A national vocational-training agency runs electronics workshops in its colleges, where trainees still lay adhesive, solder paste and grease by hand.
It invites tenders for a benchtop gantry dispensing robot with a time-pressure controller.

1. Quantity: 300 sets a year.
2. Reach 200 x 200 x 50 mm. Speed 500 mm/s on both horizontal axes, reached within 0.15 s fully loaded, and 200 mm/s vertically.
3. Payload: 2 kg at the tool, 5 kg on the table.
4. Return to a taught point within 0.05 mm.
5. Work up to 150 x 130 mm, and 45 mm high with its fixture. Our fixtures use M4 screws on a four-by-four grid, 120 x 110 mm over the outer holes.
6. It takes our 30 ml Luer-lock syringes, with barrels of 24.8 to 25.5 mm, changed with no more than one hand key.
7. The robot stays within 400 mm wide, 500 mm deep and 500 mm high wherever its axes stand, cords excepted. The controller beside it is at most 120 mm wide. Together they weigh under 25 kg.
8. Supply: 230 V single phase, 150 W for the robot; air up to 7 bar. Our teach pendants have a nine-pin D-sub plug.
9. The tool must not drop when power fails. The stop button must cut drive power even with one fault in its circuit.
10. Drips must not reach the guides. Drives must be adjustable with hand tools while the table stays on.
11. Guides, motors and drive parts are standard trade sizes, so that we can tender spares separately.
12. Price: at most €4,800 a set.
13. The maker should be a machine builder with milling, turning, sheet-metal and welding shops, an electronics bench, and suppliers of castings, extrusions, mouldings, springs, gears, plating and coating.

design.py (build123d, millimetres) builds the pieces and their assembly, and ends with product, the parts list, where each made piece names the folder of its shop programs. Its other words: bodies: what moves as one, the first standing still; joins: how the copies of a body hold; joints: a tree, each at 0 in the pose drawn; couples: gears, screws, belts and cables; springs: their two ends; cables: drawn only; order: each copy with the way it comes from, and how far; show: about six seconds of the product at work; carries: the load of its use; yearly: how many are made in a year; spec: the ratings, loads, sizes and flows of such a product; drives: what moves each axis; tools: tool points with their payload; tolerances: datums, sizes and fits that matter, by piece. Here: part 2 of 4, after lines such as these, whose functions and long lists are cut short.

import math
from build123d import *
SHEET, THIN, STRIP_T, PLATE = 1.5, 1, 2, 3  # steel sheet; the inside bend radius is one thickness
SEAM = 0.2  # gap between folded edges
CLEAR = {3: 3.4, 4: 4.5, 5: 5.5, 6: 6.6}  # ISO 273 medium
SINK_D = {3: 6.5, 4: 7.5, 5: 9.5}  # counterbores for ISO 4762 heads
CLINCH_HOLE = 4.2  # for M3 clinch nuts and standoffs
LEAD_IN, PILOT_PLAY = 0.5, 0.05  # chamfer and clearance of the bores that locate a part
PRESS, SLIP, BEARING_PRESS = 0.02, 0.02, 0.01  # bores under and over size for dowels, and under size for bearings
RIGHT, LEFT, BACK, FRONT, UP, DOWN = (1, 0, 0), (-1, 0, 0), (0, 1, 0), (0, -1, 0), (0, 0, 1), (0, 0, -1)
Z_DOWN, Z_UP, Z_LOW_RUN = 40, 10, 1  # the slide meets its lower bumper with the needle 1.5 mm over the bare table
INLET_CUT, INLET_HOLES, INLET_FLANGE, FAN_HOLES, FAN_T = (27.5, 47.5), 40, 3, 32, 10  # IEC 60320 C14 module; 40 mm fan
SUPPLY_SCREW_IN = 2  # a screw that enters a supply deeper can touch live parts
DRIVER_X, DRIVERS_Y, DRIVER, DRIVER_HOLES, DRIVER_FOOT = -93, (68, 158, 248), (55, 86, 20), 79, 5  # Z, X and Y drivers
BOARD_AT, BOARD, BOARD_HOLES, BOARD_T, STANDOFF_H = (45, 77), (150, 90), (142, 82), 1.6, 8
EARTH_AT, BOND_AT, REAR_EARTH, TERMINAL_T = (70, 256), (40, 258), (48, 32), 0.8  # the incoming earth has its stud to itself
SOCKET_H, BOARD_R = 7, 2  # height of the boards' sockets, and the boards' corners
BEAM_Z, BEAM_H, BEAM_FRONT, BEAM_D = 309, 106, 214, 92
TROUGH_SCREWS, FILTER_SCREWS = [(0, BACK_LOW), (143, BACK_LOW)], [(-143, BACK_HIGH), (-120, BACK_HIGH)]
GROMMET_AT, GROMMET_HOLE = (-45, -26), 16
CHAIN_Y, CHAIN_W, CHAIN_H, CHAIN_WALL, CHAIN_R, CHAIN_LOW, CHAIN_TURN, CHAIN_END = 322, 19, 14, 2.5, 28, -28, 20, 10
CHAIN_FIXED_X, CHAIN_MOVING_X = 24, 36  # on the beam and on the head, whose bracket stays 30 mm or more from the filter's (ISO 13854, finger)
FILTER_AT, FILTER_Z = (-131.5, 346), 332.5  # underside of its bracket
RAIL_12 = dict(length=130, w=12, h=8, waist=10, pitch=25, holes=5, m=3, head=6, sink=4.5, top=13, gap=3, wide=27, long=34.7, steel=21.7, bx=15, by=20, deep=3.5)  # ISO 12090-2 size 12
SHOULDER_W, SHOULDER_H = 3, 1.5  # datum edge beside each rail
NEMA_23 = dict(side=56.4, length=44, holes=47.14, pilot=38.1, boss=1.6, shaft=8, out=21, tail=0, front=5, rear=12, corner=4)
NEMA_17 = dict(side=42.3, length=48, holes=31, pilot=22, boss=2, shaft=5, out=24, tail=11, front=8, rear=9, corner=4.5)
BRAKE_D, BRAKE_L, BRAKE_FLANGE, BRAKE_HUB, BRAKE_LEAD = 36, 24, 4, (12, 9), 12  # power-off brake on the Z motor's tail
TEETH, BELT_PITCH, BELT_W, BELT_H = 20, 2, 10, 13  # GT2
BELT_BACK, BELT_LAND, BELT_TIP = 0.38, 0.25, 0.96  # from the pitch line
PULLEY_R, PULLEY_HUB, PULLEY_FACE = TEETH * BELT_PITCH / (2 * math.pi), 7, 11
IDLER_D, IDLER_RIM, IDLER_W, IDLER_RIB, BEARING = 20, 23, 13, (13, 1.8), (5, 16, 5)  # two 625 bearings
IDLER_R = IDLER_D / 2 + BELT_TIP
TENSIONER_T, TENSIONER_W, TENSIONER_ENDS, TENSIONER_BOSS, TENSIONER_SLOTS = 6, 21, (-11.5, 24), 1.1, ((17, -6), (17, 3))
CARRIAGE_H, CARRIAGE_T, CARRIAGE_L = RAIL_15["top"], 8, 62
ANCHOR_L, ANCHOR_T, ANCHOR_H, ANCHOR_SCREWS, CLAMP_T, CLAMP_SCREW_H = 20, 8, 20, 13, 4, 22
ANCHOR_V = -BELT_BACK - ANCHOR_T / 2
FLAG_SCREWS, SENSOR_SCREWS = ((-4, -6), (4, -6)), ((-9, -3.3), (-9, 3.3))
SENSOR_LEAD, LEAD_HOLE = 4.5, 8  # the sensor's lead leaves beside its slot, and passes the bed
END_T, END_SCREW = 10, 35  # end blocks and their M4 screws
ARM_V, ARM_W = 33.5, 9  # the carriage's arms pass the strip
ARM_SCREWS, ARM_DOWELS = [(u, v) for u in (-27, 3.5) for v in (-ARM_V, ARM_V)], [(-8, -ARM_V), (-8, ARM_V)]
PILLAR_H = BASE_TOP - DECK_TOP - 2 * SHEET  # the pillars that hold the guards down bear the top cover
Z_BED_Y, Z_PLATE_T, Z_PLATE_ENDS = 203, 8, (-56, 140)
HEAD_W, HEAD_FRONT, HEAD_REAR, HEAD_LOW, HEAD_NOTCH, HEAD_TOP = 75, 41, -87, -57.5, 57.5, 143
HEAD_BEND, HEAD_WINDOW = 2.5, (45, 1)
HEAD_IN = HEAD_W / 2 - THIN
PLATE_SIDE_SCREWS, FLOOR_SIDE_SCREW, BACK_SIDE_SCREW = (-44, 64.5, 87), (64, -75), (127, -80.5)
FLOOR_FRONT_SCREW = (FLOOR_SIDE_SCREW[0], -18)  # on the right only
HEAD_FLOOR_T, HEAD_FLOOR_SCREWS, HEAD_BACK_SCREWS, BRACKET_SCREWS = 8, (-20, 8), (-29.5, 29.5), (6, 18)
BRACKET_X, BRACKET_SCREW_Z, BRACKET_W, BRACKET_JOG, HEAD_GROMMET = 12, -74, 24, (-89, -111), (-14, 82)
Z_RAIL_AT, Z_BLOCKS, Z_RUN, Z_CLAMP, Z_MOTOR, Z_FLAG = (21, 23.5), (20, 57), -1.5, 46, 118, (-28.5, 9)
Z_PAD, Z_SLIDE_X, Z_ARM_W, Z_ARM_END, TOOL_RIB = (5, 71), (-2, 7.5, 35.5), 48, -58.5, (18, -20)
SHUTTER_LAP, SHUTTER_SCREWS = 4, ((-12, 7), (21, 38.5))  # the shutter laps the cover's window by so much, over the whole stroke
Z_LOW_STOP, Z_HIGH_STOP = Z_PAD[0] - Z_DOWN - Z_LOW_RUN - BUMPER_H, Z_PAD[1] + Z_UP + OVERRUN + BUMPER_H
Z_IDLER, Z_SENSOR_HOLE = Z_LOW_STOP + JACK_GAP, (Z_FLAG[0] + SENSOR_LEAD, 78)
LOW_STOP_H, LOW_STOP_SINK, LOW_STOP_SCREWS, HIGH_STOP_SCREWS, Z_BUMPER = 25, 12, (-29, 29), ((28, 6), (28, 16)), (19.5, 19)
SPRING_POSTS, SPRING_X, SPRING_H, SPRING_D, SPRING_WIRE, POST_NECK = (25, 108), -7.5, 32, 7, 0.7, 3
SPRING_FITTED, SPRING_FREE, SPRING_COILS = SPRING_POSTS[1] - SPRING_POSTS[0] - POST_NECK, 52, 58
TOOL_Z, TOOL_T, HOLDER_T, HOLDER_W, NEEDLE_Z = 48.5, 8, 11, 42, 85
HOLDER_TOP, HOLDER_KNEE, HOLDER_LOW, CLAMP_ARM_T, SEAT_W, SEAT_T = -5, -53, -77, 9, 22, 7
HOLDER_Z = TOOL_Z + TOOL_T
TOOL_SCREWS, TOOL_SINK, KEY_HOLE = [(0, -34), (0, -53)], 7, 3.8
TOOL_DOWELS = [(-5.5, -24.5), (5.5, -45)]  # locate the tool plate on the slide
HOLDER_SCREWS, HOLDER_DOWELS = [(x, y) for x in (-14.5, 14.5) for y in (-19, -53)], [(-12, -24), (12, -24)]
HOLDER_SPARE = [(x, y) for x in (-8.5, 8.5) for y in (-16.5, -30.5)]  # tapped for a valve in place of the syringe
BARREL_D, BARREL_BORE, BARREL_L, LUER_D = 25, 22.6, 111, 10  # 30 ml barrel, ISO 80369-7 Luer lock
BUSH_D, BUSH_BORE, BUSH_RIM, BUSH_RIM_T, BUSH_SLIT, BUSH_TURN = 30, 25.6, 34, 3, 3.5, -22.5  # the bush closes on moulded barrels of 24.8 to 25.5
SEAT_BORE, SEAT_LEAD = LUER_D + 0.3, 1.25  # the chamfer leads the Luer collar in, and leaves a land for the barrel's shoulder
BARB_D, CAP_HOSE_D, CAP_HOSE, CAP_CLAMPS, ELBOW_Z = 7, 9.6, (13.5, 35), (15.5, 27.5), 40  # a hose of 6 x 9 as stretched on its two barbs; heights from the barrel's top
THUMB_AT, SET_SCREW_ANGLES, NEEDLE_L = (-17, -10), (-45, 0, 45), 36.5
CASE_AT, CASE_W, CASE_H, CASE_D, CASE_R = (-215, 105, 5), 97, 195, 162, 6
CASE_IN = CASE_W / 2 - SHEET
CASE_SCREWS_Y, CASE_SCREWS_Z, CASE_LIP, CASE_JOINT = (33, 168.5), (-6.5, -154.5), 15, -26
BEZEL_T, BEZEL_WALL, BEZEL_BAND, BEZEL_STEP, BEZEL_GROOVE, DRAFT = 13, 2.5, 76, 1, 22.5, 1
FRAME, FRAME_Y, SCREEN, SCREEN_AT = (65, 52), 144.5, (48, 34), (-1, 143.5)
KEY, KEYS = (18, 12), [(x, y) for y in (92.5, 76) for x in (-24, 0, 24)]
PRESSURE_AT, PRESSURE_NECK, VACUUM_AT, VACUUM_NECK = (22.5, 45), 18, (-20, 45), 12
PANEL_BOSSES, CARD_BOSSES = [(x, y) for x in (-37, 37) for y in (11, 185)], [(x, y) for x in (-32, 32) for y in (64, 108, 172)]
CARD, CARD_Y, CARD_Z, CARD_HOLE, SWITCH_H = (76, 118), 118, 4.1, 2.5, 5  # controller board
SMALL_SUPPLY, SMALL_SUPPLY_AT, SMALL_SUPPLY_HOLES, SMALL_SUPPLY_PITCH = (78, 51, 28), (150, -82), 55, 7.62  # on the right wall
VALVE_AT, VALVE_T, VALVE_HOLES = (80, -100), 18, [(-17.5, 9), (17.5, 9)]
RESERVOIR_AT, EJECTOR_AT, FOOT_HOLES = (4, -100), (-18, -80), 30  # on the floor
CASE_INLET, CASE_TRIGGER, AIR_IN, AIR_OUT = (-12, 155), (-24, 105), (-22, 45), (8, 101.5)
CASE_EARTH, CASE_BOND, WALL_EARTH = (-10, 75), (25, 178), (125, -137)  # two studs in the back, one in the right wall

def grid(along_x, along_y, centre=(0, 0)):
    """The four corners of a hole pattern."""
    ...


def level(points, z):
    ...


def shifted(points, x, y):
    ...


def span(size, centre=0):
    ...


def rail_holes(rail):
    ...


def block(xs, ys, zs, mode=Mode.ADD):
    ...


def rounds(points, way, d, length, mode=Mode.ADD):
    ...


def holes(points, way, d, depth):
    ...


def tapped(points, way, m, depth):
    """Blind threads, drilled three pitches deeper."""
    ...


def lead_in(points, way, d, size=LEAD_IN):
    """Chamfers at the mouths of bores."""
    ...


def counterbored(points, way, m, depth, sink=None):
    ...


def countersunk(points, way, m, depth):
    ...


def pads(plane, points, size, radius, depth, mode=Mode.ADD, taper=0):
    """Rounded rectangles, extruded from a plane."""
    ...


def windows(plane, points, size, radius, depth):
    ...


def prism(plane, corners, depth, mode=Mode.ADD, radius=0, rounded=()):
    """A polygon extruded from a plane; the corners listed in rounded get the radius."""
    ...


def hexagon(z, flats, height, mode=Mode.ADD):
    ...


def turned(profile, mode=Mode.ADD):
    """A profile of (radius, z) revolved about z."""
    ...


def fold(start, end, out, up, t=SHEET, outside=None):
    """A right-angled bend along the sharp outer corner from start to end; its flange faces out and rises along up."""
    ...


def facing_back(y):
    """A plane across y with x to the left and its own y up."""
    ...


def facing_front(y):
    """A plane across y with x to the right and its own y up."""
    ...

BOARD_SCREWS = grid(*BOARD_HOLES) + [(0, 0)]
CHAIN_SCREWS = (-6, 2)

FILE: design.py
def make_filter_bracket():  # origin on the filter's axis, under the bracket
    reach = FILTER_AT[1] - BEAM_FRONT - BEAM_D
    with BuildPart() as bracket:
        block(span(40), (2 * PLATE - reach, 0), (0, PLATE))
        rounds([(0, 0, 0)], UP, 40, PLATE)
        fold((-20, -reach, 0), (20, -reach, 0), FRONT, UP, PLATE)
        block(span(40), (-reach, PLATE - reach), (2 * PLATE, BEAM_Z + BEAM_H / 2 - FILTER_Z))
        holes([(0, 0, 0)], UP, 30.4, PLATE)
        holes([(x - FILTER_AT[0], -reach, BEAM_Z + v - FILTER_Z) for x, v in FILTER_SCREWS], BACK, CLEAR[3], PLATE)
    return bracket.part


# Head
HEAD_FLOOR_TOP = FLOOR_SIDE_SCREW[0] + HEAD_FLOOR_T / 2
Z_MOTOR_AT = (Z_RUN - PULLEY_R, Z_MOTOR)


def on_z_bed(points):
    """Points of the Z bed's u, v as the head's x, y."""
    return [(-v, u) for u, v in points]


def make_z_plate():
    edge = Z_RAIL_AT[0] + RAIL_12["w"] / 2
    with BuildPart() as plate:
        block((-HEAD_IN, HEAD_IN), Z_PLATE_ENDS, (-Z_PLATE_T, 0))
        block((edge, edge + SHOULDER_W), span(RAIL_12["length"], Z_RAIL_AT[1]), (0, SHOULDER_H))
        holes(level([Z_MOTOR_AT], 0), DOWN, NEMA_17["pilot"] + PILOT_PLAY, Z_PLATE_T)
        lead_in(level([Z_MOTOR_AT], -Z_PLATE_T), UP, NEMA_17["pilot"] + PILOT_PLAY)
        holes(level(ARM_DOWELS, 0), DOWN, 4 + SLIP, Z_PLATE_T)
        lead_in(level(ARM_DOWELS, -Z_PLATE_T), UP, 4 + SLIP)
        holes(level(grid(NEMA_17["holes"], NEMA_17["holes"], Z_MOTOR_AT), 0), DOWN, CLEAR[3], Z_PLATE_T)
        holes([(Z_RAIL_AT[0], Z_RAIL_AT[1] + u, 0) for u in rail_holes(RAIL_12)], DOWN, 3, Z_PLATE_T)
        holes(level(on_z_bed(shifted(TENSIONER_SLOTS, Z_IDLER, IDLER_R - Z_RUN) + shifted(SENSOR_SCREWS, Z_FLAG[1] + Z_UP, -Z_FLAG[0])), 0), DOWN, 3, Z_PLATE_T)
        holes(level([(x, Z_LOW_STOP - END_T / 2) for x in LOW_STOP_SCREWS] + shifted(HIGH_STOP_SCREWS, 0, Z_HIGH_STOP), 0), DOWN, 4, Z_PLATE_T)
        counterbored(level(ARM_SCREWS + [(x, FLOOR_SIDE_SCREW[0]) for x in HEAD_FLOOR_SCREWS], 0), DOWN, 4, Z_PLATE_T)
        holes(level([Z_SENSOR_HOLE], 0), DOWN, LEAD_HOLE, Z_PLATE_T)
        for side in (-1, 1):
            tapped([(side * HEAD_IN, y, -Z_PLATE_T / 2) for y in PLATE_SIDE_SCREWS], (-side, 0, 0), 3, 6)
    return plate.part


def make_z_low_stop():  # y = 0 is the face under the bumper
    with BuildPart() as stop:
        block(span(70), (-END_T, 0), (0, LOW_STOP_H))
        counterbored([(x, -END_T / 2, LOW_STOP_H) for x in LOW_STOP_SCREWS], DOWN, 4, LOW_STOP_H, LOW_STOP_SINK)
        holes([(Z_BUMPER[0], 0, Z_BUMPER[1])], FRONT, 3, END_T)
        holes([(Z_RUN - IDLER_R, 0, TENSIONER_T / 2)], FRONT, CLEAR[3], END_T)
    return stop.part


def make_z_high_stop():  # y = 0 is the face over the bumper; its beak holds the spring
    top = CARRIAGE_H + CARRIAGE_T
    with BuildPart() as stop:
        block((14, 35), (0, 22), (0, top))
        block((Z_SLIDE_X[0], 14), (0, 22), (CARRIAGE_H, top))
        counterbored(level(HIGH_STOP_SCREWS, top), DOWN, 4, top, top + 7 - END_SCREW)
        tapped([(Z_BUMPER[0], 0, Z_BUMPER[1])], BACK, 3, 7)
        tapped([(Z_SLIDE_X[0], SPRING_POSTS[1] - Z_HIGH_STOP, SPRING_H)], RIGHT, 3, 6)
    return stop.part


Z_BLOCK_SCREWS = [p for y in Z_BLOCKS for p in grid(RAIL_12["by"], RAIL_12["bx"], (Z_RAIL_AT[0], y))]


def make_z_slide():
    (left, pad, right), (low, high), arm, wing, top = Z_SLIDE_X, Z_PAD, Z_ARM_W / 2, Z_FLAG[0] - THIN / 2, CARRIAGE_H + CARRIAGE_T
    under, over = span(16, Z_FLAG[1])
    outline = [(-arm, Z_ARM_END), (arm, Z_ARM_END), (arm, low - 19), (right, low), (right, high), (left, high), (left, over), (wing, over), (wing, under), (-arm, under - 10)]
    with BuildPart() as slide:
        prism(Plane.XY.offset(CARRIAGE_H), outline, CARRIAGE_T, radius=6.5, rounded=(2, 9))
        block((left - 3.5, left), (over, over + 3.5), (CARRIAGE_H, top))
        holes([(left - 3.5, over + 3.5, CARRIAGE_H)], UP, 7, CARRIAGE_T)
        block((pad, right), Z_PAD, (RAIL_12["top"], CARRIAGE_H))
        counterbored(level(Z_BLOCK_SCREWS, top), DOWN, 3, top - RAIL_12["top"], 6)
        counterbored([(Z_RUN - ANCHOR_V, y, top) for y in span(ANCHOR_SCREWS, Z_CLAMP)], DOWN, 3, CARRIAGE_T)
        holes(level(on_z_bed(shifted(FLAG_SCREWS, Z_FLAG[1], -Z_FLAG[0])), top), DOWN, 3, CARRIAGE_T)
        holes(level(TOOL_SCREWS, top), DOWN, 4, CARRIAGE_T)
        holes(level(TOOL_DOWELS, top), DOWN, 3 - PRESS, CARRIAGE_T)
        lead_in(level(TOOL_DOWELS, top), DOWN, 3 - PRESS)
        holes(level(SHUTTER_SCREWS[:1], top), DOWN, 3, CARRIAGE_T)
        tapped(level(SHUTTER_SCREWS[1:], top), DOWN, 3, 6)
        holes(level(HOLDER_SCREWS, top), DOWN, SINK_D[3], CARRIAGE_T)  # for the holder's screws and their key
        holes([(ARM_SCREWS[2][0], Z_DOWN - ARM_V, top)], DOWN, SINK_D[3], CARRIAGE_T)  # with the slide down and its shutter off, a key reaches the head's fourth screw
        tapped([(left, SPRING_POSTS[0], SPRING_H)], RIGHT, 3, 6)
    return slide.part


def make_shutter():  # lies on the slide, astride the tool plate's rib, and keeps the cover's window shut
    half, top = HEAD_WINDOW[0] / 2 + SHUTTER_LAP, HEAD_WINDOW[1] + Z_DOWN + Z_LOW_RUN + SHUTTER_LAP
    with BuildPart() as shutter:
        pads(Plane.XY, [(0, (Z_ARM_END + top) / 2)], (2 * half, top - Z_ARM_END), 2, SHEET)
        windows(Plane.XY, [(0, Z_ARM_END)], (TOOL_RIB[0] + 1, 2 * (TOOL_RIB[1] - Z_ARM_END) + 1), 0.8, SHEET)
        holes(level(SHUTTER_SCREWS, 0), UP, CLEAR[3], SHEET)
    return shutter.part


def make_head_floor():  # y = 0 is its middle plane
    rear = HEAD_REAR + THIN
    with BuildPart() as floor:
        block((-HEAD_IN, HEAD_IN), span(HEAD_FLOOR_T), (rear, -Z_PLATE_T))
        windows(facing_back(-HEAD_FLOOR_T / 2), [(0, -44)], (50, 40), 8, HEAD_FLOOR_T)
        tapped([(x, 0, -Z_PLATE_T) for x in HEAD_FLOOR_SCREWS], DOWN, 4, 10)
        tapped([(x, 0, rear) for x in HEAD_BACK_SCREWS], UP, 3, 6)
        holes([(x, HEAD_FLOOR_T / 2, BRACKET_SCREW_Z) for x in BRACKET_SCREWS], FRONT, 3, HEAD_FLOOR_T)
        tapped([(-HEAD_IN, 0, FLOOR_SIDE_SCREW[1])], RIGHT, 3, 6)
        tapped([(HEAD_IN, 0, z) for _, z in (FLOOR_SIDE_SCREW, FLOOR_FRONT_SCREW)], LEFT, 3, 6)
    return floor.part


HEAD_SIDE_SCREWS = {side: [FLOOR_SIDE_SCREW, third] + [(y, -Z_PLATE_T / 2) for y in PLATE_SIDE_SCREWS] for side, third in ((-1, BACK_SIDE_SCREW), (1, FLOOR_FRONT_SCREW))}


def make_head_cover():  # the right wall's rear part belongs to the back, so that the brake can fold the U
    half, front, turn, top = HEAD_W / 2, HEAD_FRONT, HEAD_BEND, HEAD_TOP - THIN - SEAM
    with BuildPart() as cover:
        block((turn - half, half - turn), (HEAD_LOW, HEAD_TOP - turn), (front - THIN, front))
        fold((turn - half, HEAD_TOP, front), (half - turn, HEAD_TOP, front), BACK, DOWN, THIN, turn)
        block((-half, half), (HEAD_TOP - THIN, HEAD_TOP), (HEAD_REAR, front - turn))
        block((-half, -HEAD_IN), (HEAD_NOTCH, top), (HEAD_REAR, -Z_PLATE_T))
        for side, screws in HEAD_SIDE_SCREWS.items():
            fold((side * half, HEAD_LOW, front), (side * half, HEAD_TOP - turn, front), (side, 0, 0), DOWN, THIN, turn)
            block((side * half, side * HEAD_IN), (HEAD_LOW, top), (-Z_PLATE_T, front - turn))
            holes([(side * half, y, z) for y, z in screws], (-side, 0, 0), CLEAR[3], THIN)
        block(span(HEAD_WINDOW[0]), (HEAD_LOW, HEAD_WINDOW[1]), (front - THIN, front), Mode.SUBTRACT)
    return cover.part


def make_head_back():  # z = 0 is its outer face
    half, top, ear = HEAD_W / 2, HEAD_TOP - THIN - SEAM, HEAD_FLOOR_TOP + 4
    with BuildPart() as back:
        block((2 * THIN - HEAD_IN, half - 2 * THIN), (HEAD_NOTCH, top), (0, THIN))
        fold((-HEAD_IN, ear, 0), (-HEAD_IN, top, 0), LEFT, UP, THIN)
        block((-HEAD_IN, THIN - HEAD_IN), (ear, top), (2 * THIN, 13))
        holes([(-HEAD_IN, BACK_SIDE_SCREW[0], BACK_SIDE_SCREW[1] - HEAD_REAR)], RIGHT, CLINCH_HOLE, THIN)
        fold((half, ear, 0), (half, top, 0), RIGHT, UP, THIN)
        block((HEAD_IN, half), (HEAD_NOTCH, top), (2 * THIN, -Z_PLATE_T - SEAM - HEAD_REAR))
        holes([(half, y, z - HEAD_REAR) for y, z in (FLOOR_SIDE_SCREW, FLOOR_FRONT_SCREW)], LEFT, CLEAR[3], THIN)
        block(span(BRACKET_W + 1, BRACKET_X), (HEAD_NOTCH, HEAD_FLOOR_TOP + PLATE + 0.5), (0, THIN), Mode.SUBTRACT)
        holes([(x, FLOOR_SIDE_SCREW[0], 0) for x in HEAD_BACK_SCREWS], UP, CLEAR[3], THIN)
        holes(level([HEAD_GROMMET], 0), UP, GROMMET_HOLE, THIN)
    return back.part


def make_chain_bracket():  # y = 0 lies on the head's floor
    rear, chain = Z_BED_Y - CHAIN_Y - CHAIN_W / 2 - PLATE, CHAIN_LOW + 2 * CHAIN_R - HEAD_FLOOR_TOP
    spine = [(BRACKET_X, BRACKET_SCREW_Z + 6), (BRACKET_X, BRACKET_JOG[0]), (CHAIN_MOVING_X, BRACKET_JOG[1]), (CHAIN_MOVING_X, rear + 2 * PLATE)]
    with BuildPart() as bracket:
        prism(facing_front(PLATE), shifted(spine, -BRACKET_W / 2, 0) + shifted(spine[::-1], BRACKET_W / 2, 0), PLATE, radius=4, rounded=(1, 2, 5, 6))
        fold(*[(x, PLATE, rear) for x in span(BRACKET_W, CHAIN_MOVING_X)], DOWN, FRONT, PLATE)
        block(span(BRACKET_W, CHAIN_MOVING_X), (chain - 7, -PLATE), (rear, rear + PLATE))
        holes([(x, 0, BRACKET_SCREW_Z) for x in BRACKET_SCREWS], BACK, CLEAR[3], PLATE)
        holes([(CHAIN_MOVING_X + x, chain, rear) for x in CHAIN_SCREWS], UP, CLINCH_HOLE, PLATE)
    return bracket.part


HOLDER_OUTLINE = [(-SEAT_W / 2, HOLDER_LOW), (SEAT_W / 2, HOLDER_LOW), (HOLDER_W / 2, HOLDER_KNEE), (HOLDER_W / 2, HOLDER_TOP), (-HOLDER_W / 2, HOLDER_TOP), (-HOLDER_W / 2, HOLDER_KNEE)]


def make_tool_plate():  # z = 0 is its back
    nose = CARRIAGE_H + CARRIAGE_T - TOOL_Z
    with BuildPart() as plate:
        prism(Plane.XY, HOLDER_OUTLINE, TOOL_T)
        block(span(TOOL_RIB[0]), (Z_ARM_END, TOOL_RIB[1]), (nose, 0))
        counterbored(level(TOOL_SCREWS, TOOL_T), DOWN, 4, TOOL_T - nose, TOOL_SINK)
        holes(level(TOOL_DOWELS, nose), UP, 3 + SLIP, TOOL_T - nose)
        lead_in(level(TOOL_DOWELS, nose), UP, 3 + SLIP)
        holes(level(HOLDER_SCREWS, 0), UP, CLEAR[3], TOOL_T)
        holes(level(HOLDER_DOWELS, 0), UP, 3 + SLIP, TOOL_T)
        lead_in(level(HOLDER_DOWELS, TOOL_T), DOWN, 3 + SLIP)
    return plate.part


REACH = NEEDLE_Z - HOLDER_Z
SET_SCREW_WAYS = [(math.sin(math.radians(a)), 0, math.cos(math.radians(a))) for a in SET_SCREW_ANGLES]


def make_syringe_holder():  # z = 0 is its back
    def nose(width):
        half, side = width / 2, width / 2 * math.tan(math.radians(22.5))
        return [(half, HOLDER_T), (half, REACH + side), (side, REACH + half), (-side, REACH + half), (-half, REACH + side), (-half, HOLDER_T)]
    middle = Vector(0, HOLDER_TOP - CLAMP_ARM_T / 2, REACH)
    with BuildPart() as holder:
        prism(Plane.XY, HOLDER_OUTLINE, HOLDER_T)
        prism(facing_back(HOLDER_TOP - CLAMP_ARM_T), nose(HOLDER_W), CLAMP_ARM_T)
        prism(facing_back(HOLDER_LOW), nose(SEAT_W), SEAT_T)
        holes([(0, HOLDER_TOP, REACH)], FRONT, BUSH_D + PILOT_PLAY, CLAMP_ARM_T)
        lead_in([(0, HOLDER_TOP, REACH)], FRONT, BUSH_D + PILOT_PLAY)
        holes([(0, HOLDER_LOW, REACH)], BACK, SEAT_BORE, SEAT_T)
        lead_in([(0, HOLDER_LOW + SEAT_T, REACH)], FRONT, SEAT_BORE, SEAT_LEAD)
        holes([(THUMB_AT[0], HOLDER_TOP, REACH + THUMB_AT[1])], FRONT, 3, CLAMP_ARM_T)
        for way in SET_SCREW_WAYS:
            holes([middle], way, 3, HOLDER_W / 2)
        holes([(0, HOLDER_LOW + SEAT_T / 2, REACH)], UP, 3, SEAT_W / 2)
        holes(level(HOLDER_SCREWS + HOLDER_SPARE, 0), UP, 3, HOLDER_T)
        holes(level(HOLDER_DOWELS, 0), UP, 3 - PRESS, HOLDER_T)
        lead_in(level(HOLDER_DOWELS, 0), UP, 3 - PRESS)
        holes(level(TOOL_SCREWS, 0), UP, KEY_HOLE, HOLDER_T)  # for the 3 mm key
    return holder.part


def make_barrel_bush():  # a slit collar that the set screws close on the barrel; z = 0 is the underside of its rim
    bore, body, rim, low, edge = BUSH_BORE / 2, BUSH_D / 2, BUSH_RIM / 2, -CLAMP_ARM_T, LEAD_IN
    with BuildPart() as bush:
        turned([(bore, low), (body - edge, low), (body, low + edge), (body, 0), (rim, 0), (rim, BUSH_RIM_T), (bore + edge, BUSH_RIM_T), (bore, BUSH_RIM_T - edge)])
        block((0, rim), span(BUSH_SLIT), (-CLAMP_ARM_T, BUSH_RIM_T), Mode.SUBTRACT)
    return bush.part


def make_z_spring():
    with BuildPart() as spring:
        rounds([(0, 0, 0)], UP, SPRING_D, SPRING_FITTED)
        holes([(0, 0, 0)], UP, SPRING_D - 2 * SPRING_WIRE, SPRING_FITTED)
    return spring.part


# Controller
def make_case_cover():
    half, deep, turn = CASE_W / 2, (-CASE_D, 0), CASE_R
    with BuildPart() as cover:
        block((-half, -CASE_IN), (turn, CASE_H - turn), deep)
        block((turn - half, half - turn), (CASE_H - SHEET, CASE_H), deep)
        block((CASE_IN, half), (CASE_H - CASE_LIP, CASE_H - turn), deep)
        block((turn - half, CASE_JOINT), (0, SHEET), deep)
        for x, y, out, up in ((-half, CASE_H, BACK, RIGHT), (half, CASE_H, RIGHT, FRONT), (-half, 0, FRONT, RIGHT)):
            fold((x, y, 0), (x, y, -CASE_D), out, up, outside=turn)
        holes([(-half, y, z) for y in CASE_SCREWS_Y for z in CASE_SCREWS_Z], RIGHT, CLEAR[3], SHEET)
    return cover.part


SMALL_SUPPLY_SCREWS = [(SMALL_SUPPLY_AT[0], z) for z in span(SMALL_SUPPLY_HOLES, SMALL_SUPPLY_AT[1])]
VALVE_SCREWS = [(VALVE_AT[0] + v, VALVE_AT[1] + u) for u, v in VALVE_HOLES]
FLOOR_SCREWS = [(x, z) for x, middle in (RESERVOIR_AT, EJECTOR_AT) for z in span(FOOT_HOLES, middle)]


def make_case():  # right wall and floor
    half, deep, turn = CASE_W / 2, (-CASE_D, 0), CASE_R
    with BuildPart() as case:
        block((CASE_IN, half), (turn, CASE_H - CASE_LIP - SEAM), deep)
        fold((half, 0, 0), (half, 0, -CASE_D), FRONT, LEFT, outside=turn)
        block((CASE_JOINT + SEAM, half - turn), (0, SHEET), deep)
        holes([(half, y, z) for y, z in SMALL_SUPPLY_SCREWS + VALVE_SCREWS + [(y, z) for y in CASE_SCREWS_Y for z in CASE_SCREWS_Z]], LEFT, CLEAR[3], SHEET)
        holes([(half, *WALL_EARTH)], LEFT, 4, SHEET)
        holes([(x, 0, z) for x, z in FLOOR_SCREWS], BACK, CLEAR[3], SHEET)
    return case.part


def case_panel(way, screw):
    """A panel on z = 0 whose two ears, folded along way, take the cover's screws."""
    edge, ears = CASE_IN - 2 * THIN, (12, CASE_H - 12)
    pads(Plane.XY.offset(min(way, 0) * THIN), [(0, CASE_H / 2)], (2 * edge, CASE_H - 4), 3, THIN)
    for side in (-1, 1):
        fold((side * CASE_IN, ears[0], 0), (side * CASE_IN, ears[1], 0), (side, 0, 0), (0, 0, way), THIN)
        block((side * CASE_IN, side * (CASE_IN - THIN)), ears, (way * 2 * THIN, way * 13))
        holes([(side * CASE_IN, y, screw) for y in CASE_SCREWS_Y], (-side, 0, 0), CLINCH_HOLE, THIN)


def make_case_front():
    with BuildPart() as panel:
        case_panel(-1, CASE_SCREWS_Z[0])
        windows(Plane.XY.offset(-THIN), [(0, CARD_Y + 5)], (CARD[0] + 2, CARD[1] - 8), 3, THIN)
        holes(level([PRESSURE_AT], 0), DOWN, PRESSURE_NECK + 0.4, THIN)
        holes(level([VACUUM_AT], 0), DOWN, VACUUM_NECK + 0.4, THIN)
        holes(level(PANEL_BOSSES, 0), DOWN, CLEAR[3], THIN)
    return panel.part


def make_case_back():
    with BuildPart() as panel:
        case_panel(1, CASE_SCREWS_Z[1] + CASE_D)
        windows(Plane.XY, [CASE_INLET], INLET_CUT, 1, THIN)
        windows(Plane.XY, [(20, 30 + 8 * k) for k in range(6)], (30, 3.6), 1.7, THIN)
        holes([(x, CASE_INLET[1], 0) for x in span(INLET_HOLES, CASE_INLET[0])], UP, CLINCH_HOLE, THIN)
        holes(level([CASE_TRIGGER], 0), UP, 16.2, THIN)
        holes(level([AIR_IN, AIR_OUT], 0), UP, 14.2, THIN)
        holes(level([CASE_EARTH, CASE_BOND], 0), UP, 4, THIN)
    return panel.part


BEZEL_IN = BEZEL_T - BEZEL_WALL

def bezel_room():
    """The hollow behind the bezel's face."""
    wings = BEZEL_IN - BEZEL_STEP
    with BuildPart() as room:
        pads(Plane.XY, [(0, CASE_H / 2)], (CASE_W - 2 * BEZEL_WALL, CASE_H - 2 * BEZEL_WALL), CASE_R - BEZEL_WALL, wings, taper=DRAFT)
        fillet(room.edges().group_by(Axis.Z)[-1], 0.7)
        pads(Plane.XY.offset(wings), [(0, CASE_H / 2)], (BEZEL_BAND - 3, CASE_H - 2 * BEZEL_WALL - 2), 2, BEZEL_STEP)
        fillet(room.edges().group_by(Axis.Z)[-1], 0.7)
    return room.part


def bosses(points, foot, d, bore, top=BEZEL_IN):
    """Drafted bosses that hang from the bezel's face down to foot, bored up to top."""
    slope = (BEZEL_IN - foot) * math.tan(math.radians(DRAFT))
    with Locations(*level(points, foot)):
        Cone(d / 2, d / 2 + slope, BEZEL_IN - foot, align=(Align.CENTER, Align.CENTER, Align.MIN))
        Cone(bore / 2 + slope / 2, bore / 2, top - foot, align=(Align.CENTER, Align.CENTER, Align.MIN), mode=Mode.SUBTRACT)


def make_bezel():
    room, face = bezel_room(), Plane.XY.offset(BEZEL_IN)
    with BuildPart() as bezel:
        pads(Plane.XY, [(0, CASE_H / 2)], (CASE_W, CASE_H), CASE_R, BEZEL_T, taper=DRAFT)
        for side in (-1, 1):  # the wings lie a step behind the middle band
            wing = [(side * (BEZEL_BAND / 2 - 0.6), BEZEL_T), (side * BEZEL_BAND / 2, BEZEL_T - BEZEL_STEP), (side * (CASE_W / 2 - 1.5), BEZEL_T - BEZEL_STEP),
                    (side * CASE_W / 2, BEZEL_T - BEZEL_STEP - 1.5), (side * CASE_W / 2, BEZEL_T)]
            prism(facing_front(CASE_H), wing, CASE_H, Mode.SUBTRACT)
        add(room, mode=Mode.SUBTRACT)
        block(span(CASE_W), span(2, BEZEL_GROOVE), (BEZEL_T - 0.8, BEZEL_T), Mode.SUBTRACT)
        windows(Plane.XY.offset(BEZEL_T - THIN), [(0, FRAME_Y)], (FRAME[0] + 0.4, FRAME[1] + 0.4), 1.7, THIN)
        windows(face, [SCREEN_AT], (SCREEN[0] + 2, SCREEN[1] + 2), 1, BEZEL_WALL)
        windows(face, KEYS, (KEY[0] + 0.6, KEY[1] + 0.6), 0.8, BEZEL_WALL)
        bosses(CARD_BOSSES, CARD_Z, 4.6, 1.8)
        bosses(PANEL_BOSSES, 0, 6, 2.3, BEZEL_IN - BEZEL_STEP)
        for at, neck in ((PRESSURE_AT, PRESSURE_NECK), (VACUUM_AT, VACUUM_NECK)):
            bosses([at], 0, neck + 4, neck + 0.4)
            holes(level([at], BEZEL_IN), UP, neck + 0.4, BEZEL_WALL)
    return bezel.part


KEY_H, KEY_WALL, KEY_RIM, KEY_RIB = 4.8, 1.2, 1, (7, 1.1)


def key_room():
    with BuildPart() as room:
        pads(Plane.XY, [(0, 0)], (KEY[0] - 2 * KEY_WALL, KEY[1] - 2 * KEY_WALL), 0.6, KEY_H - KEY_WALL, taper=DRAFT)
        fillet(room.edges().group_by(Axis.Z)[-1], 0.4)
    return room.part


def make_key():  # z = 0 rests on the switch; the rim keeps it in the bezel
    room = key_room()
    with BuildPart() as key:
        pads(Plane.XY, [(0, 0)], KEY, 0.6, KEY_H, taper=DRAFT)
        pads(Plane.XY, [(0, 0)], (KEY[0] + 3, KEY[1] + 3), 1, KEY_RIM)
        add(room, mode=Mode.SUBTRACT)
        for size in (KEY_RIB, KEY_RIB[::-1]):  # a cross of ribs presses the switch
            pads(Plane(origin=(0, 0, KEY_H - KEY_WALL), x_dir=RIGHT, z_dir=DOWN), [(0, 0)], size, 0.3, KEY_H - KEY_WALL, taper=DRAFT)
    return key.part


def make_screen_frame():
    with BuildPart() as frame:
        pads(Plane.XY, [(0, 0)], FRAME, 1.5, THIN)
        windows(Plane.XY, [(SCREEN_AT[0], SCREEN_AT[1] - FRAME_Y)], (SCREEN[0] + 0.4, SCREEN[1] + 0.4), 0.7, THIN)
    return frame.part


def make_motion_board():
    with BuildPart() as board:
        pads(Plane.XY, [(0, 0)], BOARD, BOARD_R, BOARD_T)
        holes(level(BOARD_SCREWS, 0), UP, 3.2, BOARD_T)
    return board.part


def on_card(points):
    """Points of the controller's face as the controller board, whose parts face the rear, has them."""
    return [(-x, y - CARD_Y) for x, y in points]


def make_controller_board():
    with BuildPart() as board:
        pads(Plane.XY, [(0, 0)], CARD, BOARD_R, BOARD_T)
        holes(level(on_card(CARD_BOSSES), 0), UP, CARD_HOLE, BOARD_T)
    return board.part


# Standard parts
def make_cap_screw(m, length):  # ISO 4762
    head, key = {3: (5.5, 2.5), 4: (7, 3), 5: (8.5, 4)}[m]
    with BuildPart() as screw:
        turned([(0, -length), (0.38 * m, -length), (m / 2, 0.12 * m - length), (m / 2, 0), (head / 2, 0), (head / 2, 0.9 * m), (0.45 * head, m), (0, m)])
        hexagon(0.45 * m, key, m, Mode.SUBTRACT)
    return screw.part


def make_button_screw(m, length):  # ISO 7380
    head, high = 1.9 * m, 0.55 * m
    with BuildPart() as screw:
        with BuildSketch(Plane.XZ):
            with BuildLine():
                Polyline((0.38 * m, high), (0, high), (0, -length), (0.38 * m, -length), (m / 2, 0.12 * m - length), (m / 2, 0), (head / 2, 0), (head / 2, 0.15 * high))
                RadiusArc((head / 2, 0.15 * high), (0.38 * m, high), -1.1 * m)
            make_face()
        revolve(axis=Axis.Z)
        hexagon(0.4 * high, 0.64 * m, m, Mode.SUBTRACT)
    return screw.part


def make_countersunk_screw(m, length):  # ISO 10642
    with BuildPart() as screw:
        turned([(0, -length), (0.4 * m, -length), (m / 2, 0.1 * m - length), (m / 2, -0.62 * m), (1.12 * m, 0), (0, 0)])
        hexagon(-0.45 * m, 0.64 * m, m, Mode.SUBTRACT)
    return screw.part


def make_hexagon_head(length, flats, high, tapped_depth=0):
    """An M3 stud under a hexagon: an ISO 4017 bolt, or a D-sub's jack post."""
    with BuildPart() as part:
        turned([(0, -length), (1.15, -length), (1.5, 0.35 - length), (1.5, 0), (0, 0)])
        hexagon(0, flats, high)
        if tapped_depth:
            holes([(0, 0, high)], DOWN, 3, tapped_depth)
    return part.part


def make_pillar():  # male-female hexagon standoff M3
    with BuildPart() as pillar:
        rounds([(0, 0, 0)], UP, 6.49, PILLAR_H)
        chamfer(pillar.edges().filter_by(GeomType.CIRCLE), 0.44)
        with BuildSketch():
            RegularPolygon(2.75, 6, major_radius=False, rotation=30)
        extrude(amount=PILLAR_H, mode=Mode.INTERSECT)
        holes([(0, 0, PILLAR_H)], DOWN, 3, 6)
        turned([(0, -6), (1.2, -6), (1.5, -5.7), (1.5, -0.75), (1.175, -0.75), (1.175, 0), (0, 0)])
    return pillar.part


def make_thin_head_screw():  # M3 x 6
    with BuildPart() as screw:
        turned([(0, -6), (1.15, -6), (1.5, -5.65), (1.5, 0), (3, 0), (3, 0.5), (2.7, 0.8), (0, 0.8)])
        hexagon(-0.5, 1.5, 2, Mode.SUBTRACT)
    return screw.part


def make_set_screw(length):  # ISO 4026 M3
    with BuildPart() as screw:
        turned([(0, -length), (1.15, -length), (1.5, 0.35 - length), (1.5, 0), (0, 0)])
        hexagon(-1.5, 1.5, 2, Mode.SUBTRACT)
    return screw.part


def make_tapping_screw(d, length):  # ISO 7049
    head, high = {2.2: (4.2, 1.8), 2.9: (5.5, 2.4)}[d]
    with BuildPart() as screw:
        turned([(0, -length), (0.1 * d, -length), (d / 2, 0.8 * d - length), (d / 2, 0), (head / 2, 0), (head / 2, 0.58 * high), (head / 3, high), (0, high)])
        block(span(d), span(d / 4), (high / 2, high), Mode.SUBTRACT)
        block(span(d / 4), span(d), (high / 2, high), Mode.SUBTRACT)
    return screw.part


def make_revolved(*profile):
    """Pins, rings, washers and other plain round parts."""
    with BuildPart() as part:
        turned(list(profile))
    return part.part


def make_ring(bore, d, low, high):
    return make_revolved((bore / 2, low), (d / 2, low), (d / 2, high), (bore / 2, high))


def make_outer_ring():
    r, wide = BEARING[1] / 2, BEARING[2]
    return make_revolved((4.3, 0), (r - 0.3, 0), (r, 0.3), (r, wide - 0.3), (r - 0.3, wide), (4.3, wide))


def make_dowel(d, length):  # ISO 2338
    return make_revolved((0, 0), (0.4 * d, 0), (d / 2, d / 10), (d / 2, length - d / 10), (0.4 * d, length), (0, length))


def make_nut(m, flats, low, high):
    with BuildPart() as nut:
        hexagon(low, flats, high - low)
        holes([(0, 0, low)], UP, m, high - low)
    return nut.part


def make_idler_pin():  # shoulder screw 5 x 12, M4
    with BuildPart() as pin:
        turned([(0, -6), (1.6, -6), (2, -5.6), (2, 0), (2.5, 0), (2.5, 12), (4, 12), (4, 15), (0, 15)])
        hexagon(13, 2.5, 2, Mode.SUBTRACT)
    return pin.part


def make_ring_terminal():
    with BuildPart() as terminal:
        rounds([(0, 0, 0)], UP, 8, TERMINAL_T)
        block((0, 9), span(4), (0, TERMINAL_T))
        rounds([(8, 0, 2.6)], RIGHT, 4.6, 9)
        holes([(0, 0, 0)], UP, 4.3, TERMINAL_T)
    return terminal.part


def make_grommet(panel):  # the panel lies under z = 0
    with BuildPart() as grommet:
        rounds([(0, 0, 0), (0, 0, -panel - 2)], UP, 21, 2)
        fillet(grommet.edges().filter_by(GeomType.CIRCLE), 0.8)
        rounds([(0, 0, 0)], DOWN, GROMMET_HOLE, panel)
        holes([(0, 0, 2)], DOWN, 12, panel + 4)
        fillet([edge for edge in grommet.edges().filter_by(GeomType.CIRCLE) if abs(edge.radius - 6) < 0.01], 0.4)
    return grommet.part


def make_fluted(d, low, high, flutes, bore, deep):
    """A knob or thumb head with straight flutes."""
    with BuildPart() as knob:
        turned([(0, low), (d / 2, low), (d / 2, high - d / 30), (d / 2 - d / 30, high), (0, high)])
        holes([(d / 2 * math.cos(k * math.tau / flutes), d / 2 * math.sin(k * math.tau / flutes), low) for k in range(flutes)], UP, 1.2 * d / flutes, high - low)
        holes([(0, 0, low)], UP, bore, deep)
    return knob.part


# Guides, motors and belts
def rail_section(rail, play=0):
    w, waist, h = rail["w"] / 2 + play, rail["waist"] / 2 + play, rail["h"]
    half = [(w, 0), (w, 0.45 * h), (waist, 0.58 * h), (waist, 0.68 * h), (w, 0.8 * h), (w, 0.95 * h + play), (w - 0.05 * h, h + play)]
    return half + [(-v, z) for v, z in reversed(half)]


def make_rail(rail):
    with BuildPart() as bar:
        prism(Plane.YZ.offset(-rail["length"] / 2), rail_section(rail), rail["length"])
        with Locations(*[(u, 0, rail["h"]) for u in rail_holes(rail)]):
            CounterBoreHole(rail["m"] / 2 + 0.25, rail["head"] / 2, rail["sink"])
    return bar.part


def make_guide_block(rail):
    with BuildPart() as runner:
        block(span(rail["steel"]), span(rail["wide"]), (rail["gap"], rail["top"]))
        block(span(rail["long"]), span(rail["wide"] - 1), (rail["gap"], rail["top"] - 1))
        prism(Plane.YZ.offset(-rail["long"] / 2), rail_section(rail, 0.05), rail["long"], Mode.SUBTRACT)
        holes(level(grid(rail["bx"], rail["by"]), rail["top"]), DOWN, rail["m"], rail["deep"])
    return runner.part


def motor_slice(motor, top, length, through):
    half, corner = motor["side"] / 2, motor["corner"]
    quarter = [(half, half - corner), (half - corner, half)] if not through else [(half, half - 9.5), (half - 9.5, half - 9.5), (half - 9.5, half)]
    outline = [(x * math.cos(a) - y * math.sin(a), x * math.sin(a) + y * math.cos(a)) for a in (0, math.pi / 2, math.pi, 1.5 * math.pi) for x, y in quarter]
    prism(Plane.XY.offset(top - length), outline, length)


def make_motor_caps(motor):
    through = motor is NEMA_23
    with BuildPart() as caps:
        motor_slice(motor, 0, motor["front"], False)
        rounds([(0, 0, 0)], UP, motor["pilot"], motor["boss"])
        holes([(0, 0, motor["boss"])], DOWN, motor["shaft"] + 0.1, motor["boss"] + motor["front"] - 1)
        holes(level(grid(motor["holes"], motor["holes"]), 0), DOWN, *((5.1, 5) if through else (3, 4.5)))
        motor_slice(motor, motor["rear"] - motor["length"], motor["rear"], through)
        block((-motor["side"] / 2 - 4, 0), span(12), (1 - motor["length"], motor["rear"] - 1 - motor["length"]))
        if motor["tail"]:
            holes([(0, 0, 0)], DOWN, motor["shaft"] + 0.1, motor["length"])
            holes(level(grid(motor["holes"], motor["holes"]), -motor["length"]), UP, 3, 4.5)
    return caps.part


def make_motor_stator(motor):
    with BuildPart() as stator:
        motor_slice(motor, -motor["front"], motor["length"] - motor["front"] - motor["rear"], motor is NEMA_23)
        if motor["tail"]:
            holes([(0, 0, 0)], DOWN, motor["shaft"] + 0.1, motor["length"])
    return stator.part


def make_motor_shaft(motor):
    r, end = motor["shaft"] / 2, -motor["length"] - motor["tail"] if motor["tail"] else 1.05 - motor["front"]
    with BuildPart() as shaft:
        turned([(0, end), (r - 0.4, end), (r, end + 0.4), (r, motor["out"] - 0.4), (r - 0.4, motor["out"]), (0, motor["out"])])
        block(span(2 * r), (r - 0.5, r), (motor["out"] - 15, motor["out"]), Mode.SUBTRACT)
        if motor["tail"]:
            block(span(2 * r), (r - 0.5, r), (end, -motor["length"]), Mode.SUBTRACT)
    return shaft.part


def make_brake_body():  # z = 0 lies on the motor's rear cap; the lead leaves at -x
    with BuildPart() as brake:
        motor_slice(NEMA_17, 0, BRAKE_FLANGE, False)
        rounds([(0, 0, 0)], DOWN, BRAKE_D, BRAKE_L)
        rounds([(0, 0, -BRAKE_LEAD)], LEFT, 6, BRAKE_D / 2 + 2)
        holes([(0, 0, 0)], DOWN, NEMA_17["shaft"] + 1, BRAKE_L)
        holes([(0, 0, -0.95)], DOWN, BRAKE_HUB[0] + 0.1, BRAKE_HUB[1] + 0.1)
        holes(level(grid(NEMA_17["holes"], NEMA_17["holes"]), 0), DOWN, CLEAR[3], BRAKE_FLANGE)
    return brake.part


def make_brake_hub():  # its D bore sits on the flat of the motor's tail
    r = NEMA_17["shaft"] / 2
    with BuildPart() as hub:
        rounds([(0, 0, -1)], DOWN, *BRAKE_HUB)
        holes([(0, 0, -1)], DOWN, 2 * r, BRAKE_HUB[1])
        block(span(2 * r), (r - 0.5, r), (-1 - BRAKE_HUB[1], -1))
    return hub.part


def make_pulley(bore):
    tips, top = PULLEY_R - BELT_LAND, PULLEY_HUB + 1 + PULLEY_FACE
    with BuildPart() as pulley:
        with BuildSketch(Plane.XY.offset(PULLEY_HUB + 1)):
            Circle(tips)
            with PolarLocations(tips, TEETH):
                Polygon((0.3, -0.75), (0.3, 0.75), (-0.78, 0.42), (-0.78, -0.42), align=None, mode=Mode.SUBTRACT)
        extrude(amount=PULLEY_FACE)
        rounds([(0, 0, 0)], UP, 16, PULLEY_HUB + 1)
        rounds([(0, 0, top)], UP, 16, 1)
        holes([(0, 0, 0)], UP, bore, top + 1)
        for way in (RIGHT, BACK):
            holes([(0, 0, PULLEY_HUB / 2)], way, 3, 8)
    return pulley.part


def make_pulley_screws(bore):  # one on the shaft's flat, one on its round
    with BuildPart() as screws:
        rounds([(bore / 2, 0, PULLEY_HUB / 2)], RIGHT, 3, 4)
        rounds([(0, bore / 2 - 0.5, PULLEY_HUB / 2)], BACK, 3, 4)
    return screws.part


def make_belt(to_idler, to_pulley):
    """Origin at the clamp, where the two ends meet; the clamped run lies along x."""
    apart = math.hypot(to_idler + to_pulley, IDLER_R - PULLEY_R)
    lean = 2 * math.atan2(IDLER_R - PULLEY_R, to_idler + to_pulley)
    wrap, run = PULLEY_R * (math.pi - lean), math.sqrt(apart ** 2 - (IDLER_R - PULLEY_R) ** 2)
    marks = [to_pulley, to_pulley + wrap, to_pulley + wrap + run, to_pulley + wrap + run + IDLER_R * (math.pi + lean)]
    total = marks[3] + to_idler

    def point(s, inward):
        if s <= marks[0] or s >= marks[3]:
            return (s if s <= marks[0] else s - total), inward
        if s <= marks[2]:
            turn, on = min(s - marks[0], wrap) / PULLEY_R, max(s - marks[1], 0)
            return to_pulley + (PULLEY_R - inward) * math.sin(turn) + on * math.cos(turn), PULLEY_R - (PULLEY_R - inward) * math.cos(turn) + on * math.sin(turn)
        turn = math.pi - lean + (s - marks[2]) / IDLER_R
        return -to_idler + (IDLER_R - inward) * math.sin(turn), IDLER_R - (IDLER_R - inward) * math.cos(turn)
    count, last = int(total // BELT_PITCH), int(to_idler // BELT_PITCH)
    middles = [(k + 0.5) * BELT_PITCH for k in range(count - last)] + [total - (k - 0.5) * BELT_PITCH for k in range(last, 0, -1)]
    teeth = [point(s + u, inward) for s in middles for u, inward in ((-0.55, BELT_LAND), (-0.3, BELT_TIP), (0.3, BELT_TIP), (0.55, BELT_LAND))]
    back = [point(s, -BELT_BACK) for s in (marks[0], (marks[0] + marks[1]) / 2, marks[1], marks[2], (marks[2] + marks[3]) / 2, marks[3])]
    with BuildPart() as belt:
        with BuildLine() as outside:
            ThreePointArc(*back[:3])
            Line(*back[2:4])
            ThreePointArc(*back[3:])
            Line(back[5], back[0])
        extrude(Face(outside.wire(), [Wire.make_polygon(teeth)]), amount=BELT_W / 2, dir=UP, both=True)
    return belt.part


def make_home_sensor():  # the flag passes along x through its slot
    with BuildPart() as sensor:
        block((-13, 3.5), span(13), (0, 3))
        block(span(7), span(13), (0, 15))
        block(span(7), span(5), (5, 15), Mode.SUBTRACT)
        holes(level(SENSOR_SCREWS, 0), UP, 3.2, 3)
    return sensor.part


def make_chain_end(way):  # end link of the drag chain: it seats on the side that way points to, and is open over its screws
    length, opening = (CHAIN_SCREWS[0] - 4, CHAIN_END), (CHAIN_SCREWS[0] - 4, CHAIN_SCREWS[1] + 4)
    with BuildPart() as link:
        block(length, span(CHAIN_H), span(CHAIN_W))
        block(length, span(CHAIN_H - 2 * CHAIN_WALL), span(CHAIN_W - 2 * CHAIN_WALL), Mode.SUBTRACT)
        block(opening, span(CHAIN_H - 2 * CHAIN_WALL, -way[1] * CHAIN_WALL), span(CHAIN_W - 2 * CHAIN_WALL, -way[2] * CHAIN_WALL), Mode.SUBTRACT)
        countersunk(chain_screws(way, -CHAIN_WALL), way, 3, CHAIN_WALL)
    return link.part


def chain_screws(way, out):
    """The points of an end link's two screws that lie so far outside its seat."""
    return [(x, way[1] * (CHAIN_H / 2 + out), way[2] * (CHAIN_W / 2 + out)) for x in CHAIN_SCREWS]


def make_hose_clip():  # origin under its screw
    with BuildPart() as clip:
        block(span(8), (-4, 8), (0, 1))
        rounds([(-4, 8, 3)], RIGHT, 6, 8)
        holes([(-4, 8, 3)], RIGHT, 4, 8)
        holes([(0, 0, 0)], UP, CLEAR[3], 1)
    return clip.part


# Electrical units
def make_power_supply(size, screws, terminals, pitch):  # terminals at +x
    length, width, high = size
    with BuildPart() as supply:
        block(span(length), span(width), (0, 10))
        block((-length / 2, length / 2 - 15), span(width), (0, high))
        block((length / 2 - 13, length / 2 - 2), span(pitch * terminals + 2), (10, 20))
        windows(Plane.XY.offset(17), [(length / 2 - 7.5, pitch * (k - (terminals - 1) / 2)) for k in range(terminals)], (9, pitch - 1.5), 0.5, 3)
        windows(Plane.XY.offset(high - 1), [(x, 0) for x in range(int(-length / 2) + 10, int(length / 2) - 22, 10)], (4, width - 20), 1.9, 1)
        holes(level(screws, 0), UP, 3, SUPPLY_SCREW_IN + 1)
    return supply.part


def make_stepper_driver():  # plugs at +x
    width, length, high = DRIVER
    with BuildPart() as driver:
        block(span(width), span(length), (0, DRIVER_FOOT))
        block((-width / 2, width / 2 - 10), span(length - 14), (0, high))
        for y, long in ((-20, 22), (14, 34)):
            block((width / 2 - 10, width / 2), span(long, y), (DRIVER_FOOT, 15))
        holes([(0, y, 0) for y in span(DRIVER_HOLES)], UP, CLEAR[3], DRIVER_FOOT)
    return driver.part


def make_inlet():  # the flange's back lies on z = 0
    with BuildPart() as inlet:
        pads(Plane.XY, [(0, 0)], (31, 51.5), 2, INLET_FLANGE)
        pads(Plane.XY, [(0, 0)], (50, 10), 4.9, INLET_FLANGE)
        pads(Plane.XY.offset(-28), [(0, 0)], (INLET_CUT[0] - 0.4, INLET_CUT[1] - 0.4), 1.5, 28)
        prism(Plane.XY.offset(-13), [(-12, -22), (12, -22), (12, -11), (7, -6), (-7, -6), (-12, -11)], 16, Mode.SUBTRACT)
        for x, y in ((-7, -16), (7, -16), (0, -12)):
            block(span(2, x), span(4, y), (-13, 0))
            block(span(4.8, x), span(0.8, y), (-35, -28))
        windows(Plane.XY.offset(2), [(0, 0.3)], (22, 7), 0.5, 1)
        windows(Plane.XY, [(0, 14)], (20, 14), 0.5, 3)
        countersunk([(x, 0, INLET_FLANGE) for x in span(INLET_HOLES)], DOWN, 3, INLET_FLANGE)
    return inlet.part


def make_rocker():
    with BuildPart() as rocker:
        prism(facing_front(20.8), [(-9.8, 0), (9.8, 0), (9.8, 6.5), (0, 4), (-9.8, 3.5)], 13.6)
    return rocker.part


def d_outline(width, high):
    return [(-width / 2, high / 2), (-width / 2 + 1.4, -high / 2), (width / 2 - 1.4, -high / 2), (width / 2, high / 2)]


def make_d_shell(screws):  # the flange's front lies on z = 0
    with BuildPart() as shell:
        pads(Plane.XY.offset(-1), [(0, 0)], (screws + 6, 12.5), 1, 1)
        rounds([(x, 0, -1) for x in span(screws)], DOWN, 5.5, 4)
        prism(Plane.XY, d_outline(screws - 8.2, 7.9), 6, radius=2.4, rounded=range(4))
        prism(Plane.XY.offset(-1), d_outline(screws - 9.2, 6.9), 7, Mode.SUBTRACT, 1.9, range(4))
        holes([(x, 0, 0) for x in span(screws)], DOWN, 3, 5)
    return shell.part


def make_d_insert(screws, pins):
    with BuildPart() as insert:
        prism(Plane.XY.offset(-7), d_outline(screws - 9.2, 6.9), 13, radius=1.9, rounded=range(4))
        holes([(1.385 * (k - (pins - 1) / 2), 1.42 * (-1) ** k, 6) for k in range(pins)], DOWN, 1.1, 4)
    return insert.part


def make_round_socket():  # GX16; its flange lies on the panel's back, z = 0
    with BuildPart() as socket:
        turned([(0, -7.5), (8, -7.5), (8, -2.5), (9.5, -2.5), (9.5, 0), (8, 0), (8, 11.5), (6.6, 11.5), (6.6, 2), (0, 2)])
        rounds(level(grid(5.4, 5.4), -12), UP, 1.5, 21)
    return socket.part


def make_round_plug():  # its ring screws onto the GX16 socket
    with BuildPart() as plug:
        turned([(0, 9), (6.5, 9), (6.5, 11.5), (8, 11.5), (8, 5), (9.2, 5), (9.2, 15), (7.5, 15), (7.5, 27), (4.5, 33), (4.5, 37), (0, 37)])
    return plug.part


def make_fan():  # the outlet lies on z = 0
    with BuildPart() as fan:
        pads(Plane.XY, [(0, 0)], (40, 40), 3, FAN_T)
        holes([(0, 0, 0)], UP, 37.4, FAN_T)
        rounds([(0, 0, 0)], UP, 21, FAN_T - 0.5)
        block(span(40), span(2), (0, 1.5))
        for k in range(7):
            with Locations(Rot(0, 0, k * 360 / 7) * Pos(13.5, 0, 5.5) * Rot(35, 0, 0)):
                Box(9, 8, 0.8)
        holes(level(grid(FAN_HOLES, FAN_HOLES), 0), UP, 3.5, FAN_T)
    return fan.part


def make_panel_switch(profile, tabs):
    """A round switch body with solder tabs at its lower end."""
    with BuildPart() as switch:
        turned(profile)
        for x, y in tabs:
            block(span(2.8, x), span(0.6, y), (profile[0][1] - 5, profile[0][1]))
    return switch.part


def make_key_switch():
    with BuildPart() as switch:
        block(span(6), span(6), (0, 3.5))
        block(span(9), span(5.2), (0, 0.3))
        holes([(0, 0, 2)], UP, 3.5, 1.5)
    return switch.part


def make_screen():  # z = 0 lies behind the bezel's face
    with BuildPart() as screen:
        block(span(60), span(43), (-3, 0))
        pads(Plane.XY, [(0, 0)], SCREEN, 0.6, BEZEL_WALL - 0.1)
    return screen.part


# Air units
def ports(points, way, d, length):
    """Push-in sockets for tube of diameter d."""
    rounds(points, way, d + 4.5, length)
    holes([Vector(p) + Vector(way) * length for p in points], Vector(way) * -1, d, length - 2)


def filter_outline():
    return [(20, -13), (20, 13), (13, 20), (-13, 20), (-20, 13), (-20, -13), (-13, -20), (13, -20)]


def make_filter_body():  # origin under the bracket
    with BuildPart() as body:
        prism(Plane.XY.offset(-51.5), filter_outline(), 43)
        turned([(4, -51.5), (15.7, -51.5), (15.7, -48), (17, -48), (17, -46), (4, -46)], Mode.SUBTRACT)  # the bowl's bayonet
        holes([(-20, 0, -26)], RIGHT, 8, 4)
        for side in (-1, 1):
            rounds([(0, side * 20, -26)], (0, side, 0), 12, 14)
            ports([(0, side * 28, -26)], DOWN, 6, 18)
    return body.part


def make_filter_bonnet():
    with BuildPart() as bonnet:
        prism(Plane.XY.offset(-8.5), filter_outline(), 7)
        turned([(0, -1.5), (17, -1.5), (17, 0), (15, 0), (15, 10), (14, 10), (14, 33.5), (13, 35.3), (11.5, 36), (0, 36)])
    return bonnet.part


def make_filter_bowl():
    return make_revolved((17, -46), (17, -48), (15.7, -48), (15.7, -51.5), (16.5, -51.5), (16.5, -63), (15.7, -63), (15.7, -95), (14, -99.5), (10, -101.5), (0, -101.5), (0, -99.5), (9.5, -99.5), (13.7, -95), (13.7, -46))


def make_gauge():  # z = 0 lies on the filter's body
    with BuildPart() as gauge:
        pads(Plane.XY, [(0, 0)], (26, 26), 1, 11)
        rounds([(0, 0, 0)], DOWN, 8, 4)
        holes([(0, 0, 11)], DOWN, 23, 1.5)
        block(span(0.8), (-9, 3), (10.5, 10.9))
        rounds([(0, 0, 9.5)], UP, 3, 1.4)
    return gauge.part


def make_gauge_dial():
    with BuildPart() as dial:
        turned([(1.5, 9.5), (11.5, 9.5), (11.5, 10.3), (1.5, 10.3)])
        with PolarLocations(9.8, 11, start_angle=-45, angular_range=270, endpoint=True):
            with Locations((0, 0, 10.3)):
                Box(2.4, 0.5, 0.6, mode=Mode.SUBTRACT)
    return dial.part


REGULATOR_PORTS = {"in": (-9, 9, -50), "out": (8, -9, -50), "gauge": (-9, -9, -50)}


def make_regulator():  # z = 0 is the bezel's rim
    with BuildPart() as regulator:
        pads(Plane.XY.offset(-50), [(0, 0)], (35, 35), 4, 50 - THIN)
        rounds([(0, 0, -THIN)], UP, PRESSURE_NECK, 19)
        rounds([(0, 0, 0)], UP, 6, 30)
        ports(list(REGULATOR_PORTS.values()), DOWN, 4, 10)
    return regulator.part


def make_vacuum_valve():
    with BuildPart() as valve:
        pads(Plane.XY.offset(-26), [(0, 0)], (18, 22), 2, 26 - THIN)
        rounds([(0, 0, -THIN)], UP, VACUUM_NECK, 17.5)
        rounds([(0, 0, 0)], UP, 4, 25)
        ports([(0, y, -26) for y in (-5.5, 5.5)], DOWN, 4, 10)
    return valve.part


VALVE_PORTS = {"A": (0, 21.5, 9), "P": (-8, -21.5, 9), "R": (8, -21.5, 9)}


def make_valve_body():  # lies on z = 0
    with BuildPart() as valve:
        block(span(44), span(27), (0, VALVE_T))
        for x, y, z in VALVE_PORTS.values():
            rounds([(x, 0, z)], (0, y, 0), 10, abs(y) + 5)
            ports([(x, y, z)], UP, 4, 16)
        holes(level(VALVE_HOLES, 0), UP, 3.3, VALVE_T)
    return valve.part


def make_valve_coil():
    with BuildPart() as coil:
        block((22, 34), span(24), (0.5, 17.5))
        pads(Plane.XY.offset(0.5), [(47, 0)], (26, 26), 3, 17)
    return coil.part


def make_reservoir():  # stands on z = 0
    with BuildPart() as reservoir:
        block(span(40), span(14), (0, 6))
        rounds([(-30, 0, 15)], RIGHT, 26, 60)
        ports([(30, 0, 15)], RIGHT, 4, 8)
        ports([(8, 0, 26)], UP, 4, 9)
        holes([(x, 0, 0) for x in span(FOOT_HOLES)], UP, 3, 5)
    return reservoir.part


EJECTOR_PORTS = {"valve": (12, 0, 18), "sensor": (0, 0, 18), "vent": (-12, 0, 18)}  # all on its suction side


def make_ejector():  # stands on z = 0
    with BuildPart() as ejector:
        block(span(40), span(10), (0, 18))
        ports([(20, 0, 11)], RIGHT, 4, 8)
        rounds([(-20, 0, 11)], LEFT, 9, 14)
        ports(list(EJECTOR_PORTS.values()), UP, 4, 8)
        holes([(x, 0, 0) for x in span(FOOT_HOLES)], UP, 3, 5)
    return ejector.part


def make_bulkhead(tube, branches):  # z = 0 lies on the panel's back
    with BuildPart() as fitting:
        turned([(tube / 2, 13), (7, 13), (7, 0), (10.5, 0), (10.5, -10), (0, -10), (0, 2), (tube / 2, 2)])
        ports([(x, 0, -10) for x in branches], DOWN, 4, 9)
    return fitting.part


# Syringe; z = 0 rests on the holder's seat
def make_barrel():
    r, bore, top = BARREL_D / 2, BARREL_BORE / 2, BARREL_L
    with BuildPart() as barrel:
        turned([(1, -12.5), (2, -12.5), (2, -3), (3.9, -3), (3.9, -10.5), (LUER_D / 2, -10.5), (LUER_D / 2, 0), (7, 0), (r, 3), (r, top), (bore, top), (bore, 4), (1, -0.5)])
        pads(Plane.XY.offset(top - 3.3), [(0, 0)], (42, 26), 12.9, 3.3)
        holes([(0, 0, top)], DOWN, BARREL_BORE, 4)
    return barrel.part


def make_air_cap():
    top, barb = BARREL_L, BARB_D / 2
    with BuildPart() as cap:
        pads(Plane.XY.offset(top), [(0, 0)], (44, 28), 13.9, 3.3)
        for rise, size in ((3.3, (42, 26.5)), (6, (42, 26.5)), (8.5, (24, 16))):
            with BuildSketch(Plane.XY.offset(top + rise)):
                SlotOverall(*size)
        loft(ruled=True)
        grooves = [p for z in (16, 19, 21.6) for p in ((barb, top + z - 0.6), (barb - 0.5, top + z), (barb, top + z + 0.6))]
        turned([(0, top - 8), (BARREL_BORE / 2, top - 8), (BARREL_BORE / 2, top + 1), (barb, top + 1), *grooves, (barb, top + 23), (0, top + 23)])
        holes([(0, 0, top + 23)], DOWN, 2.5, 31)
    return cap.part
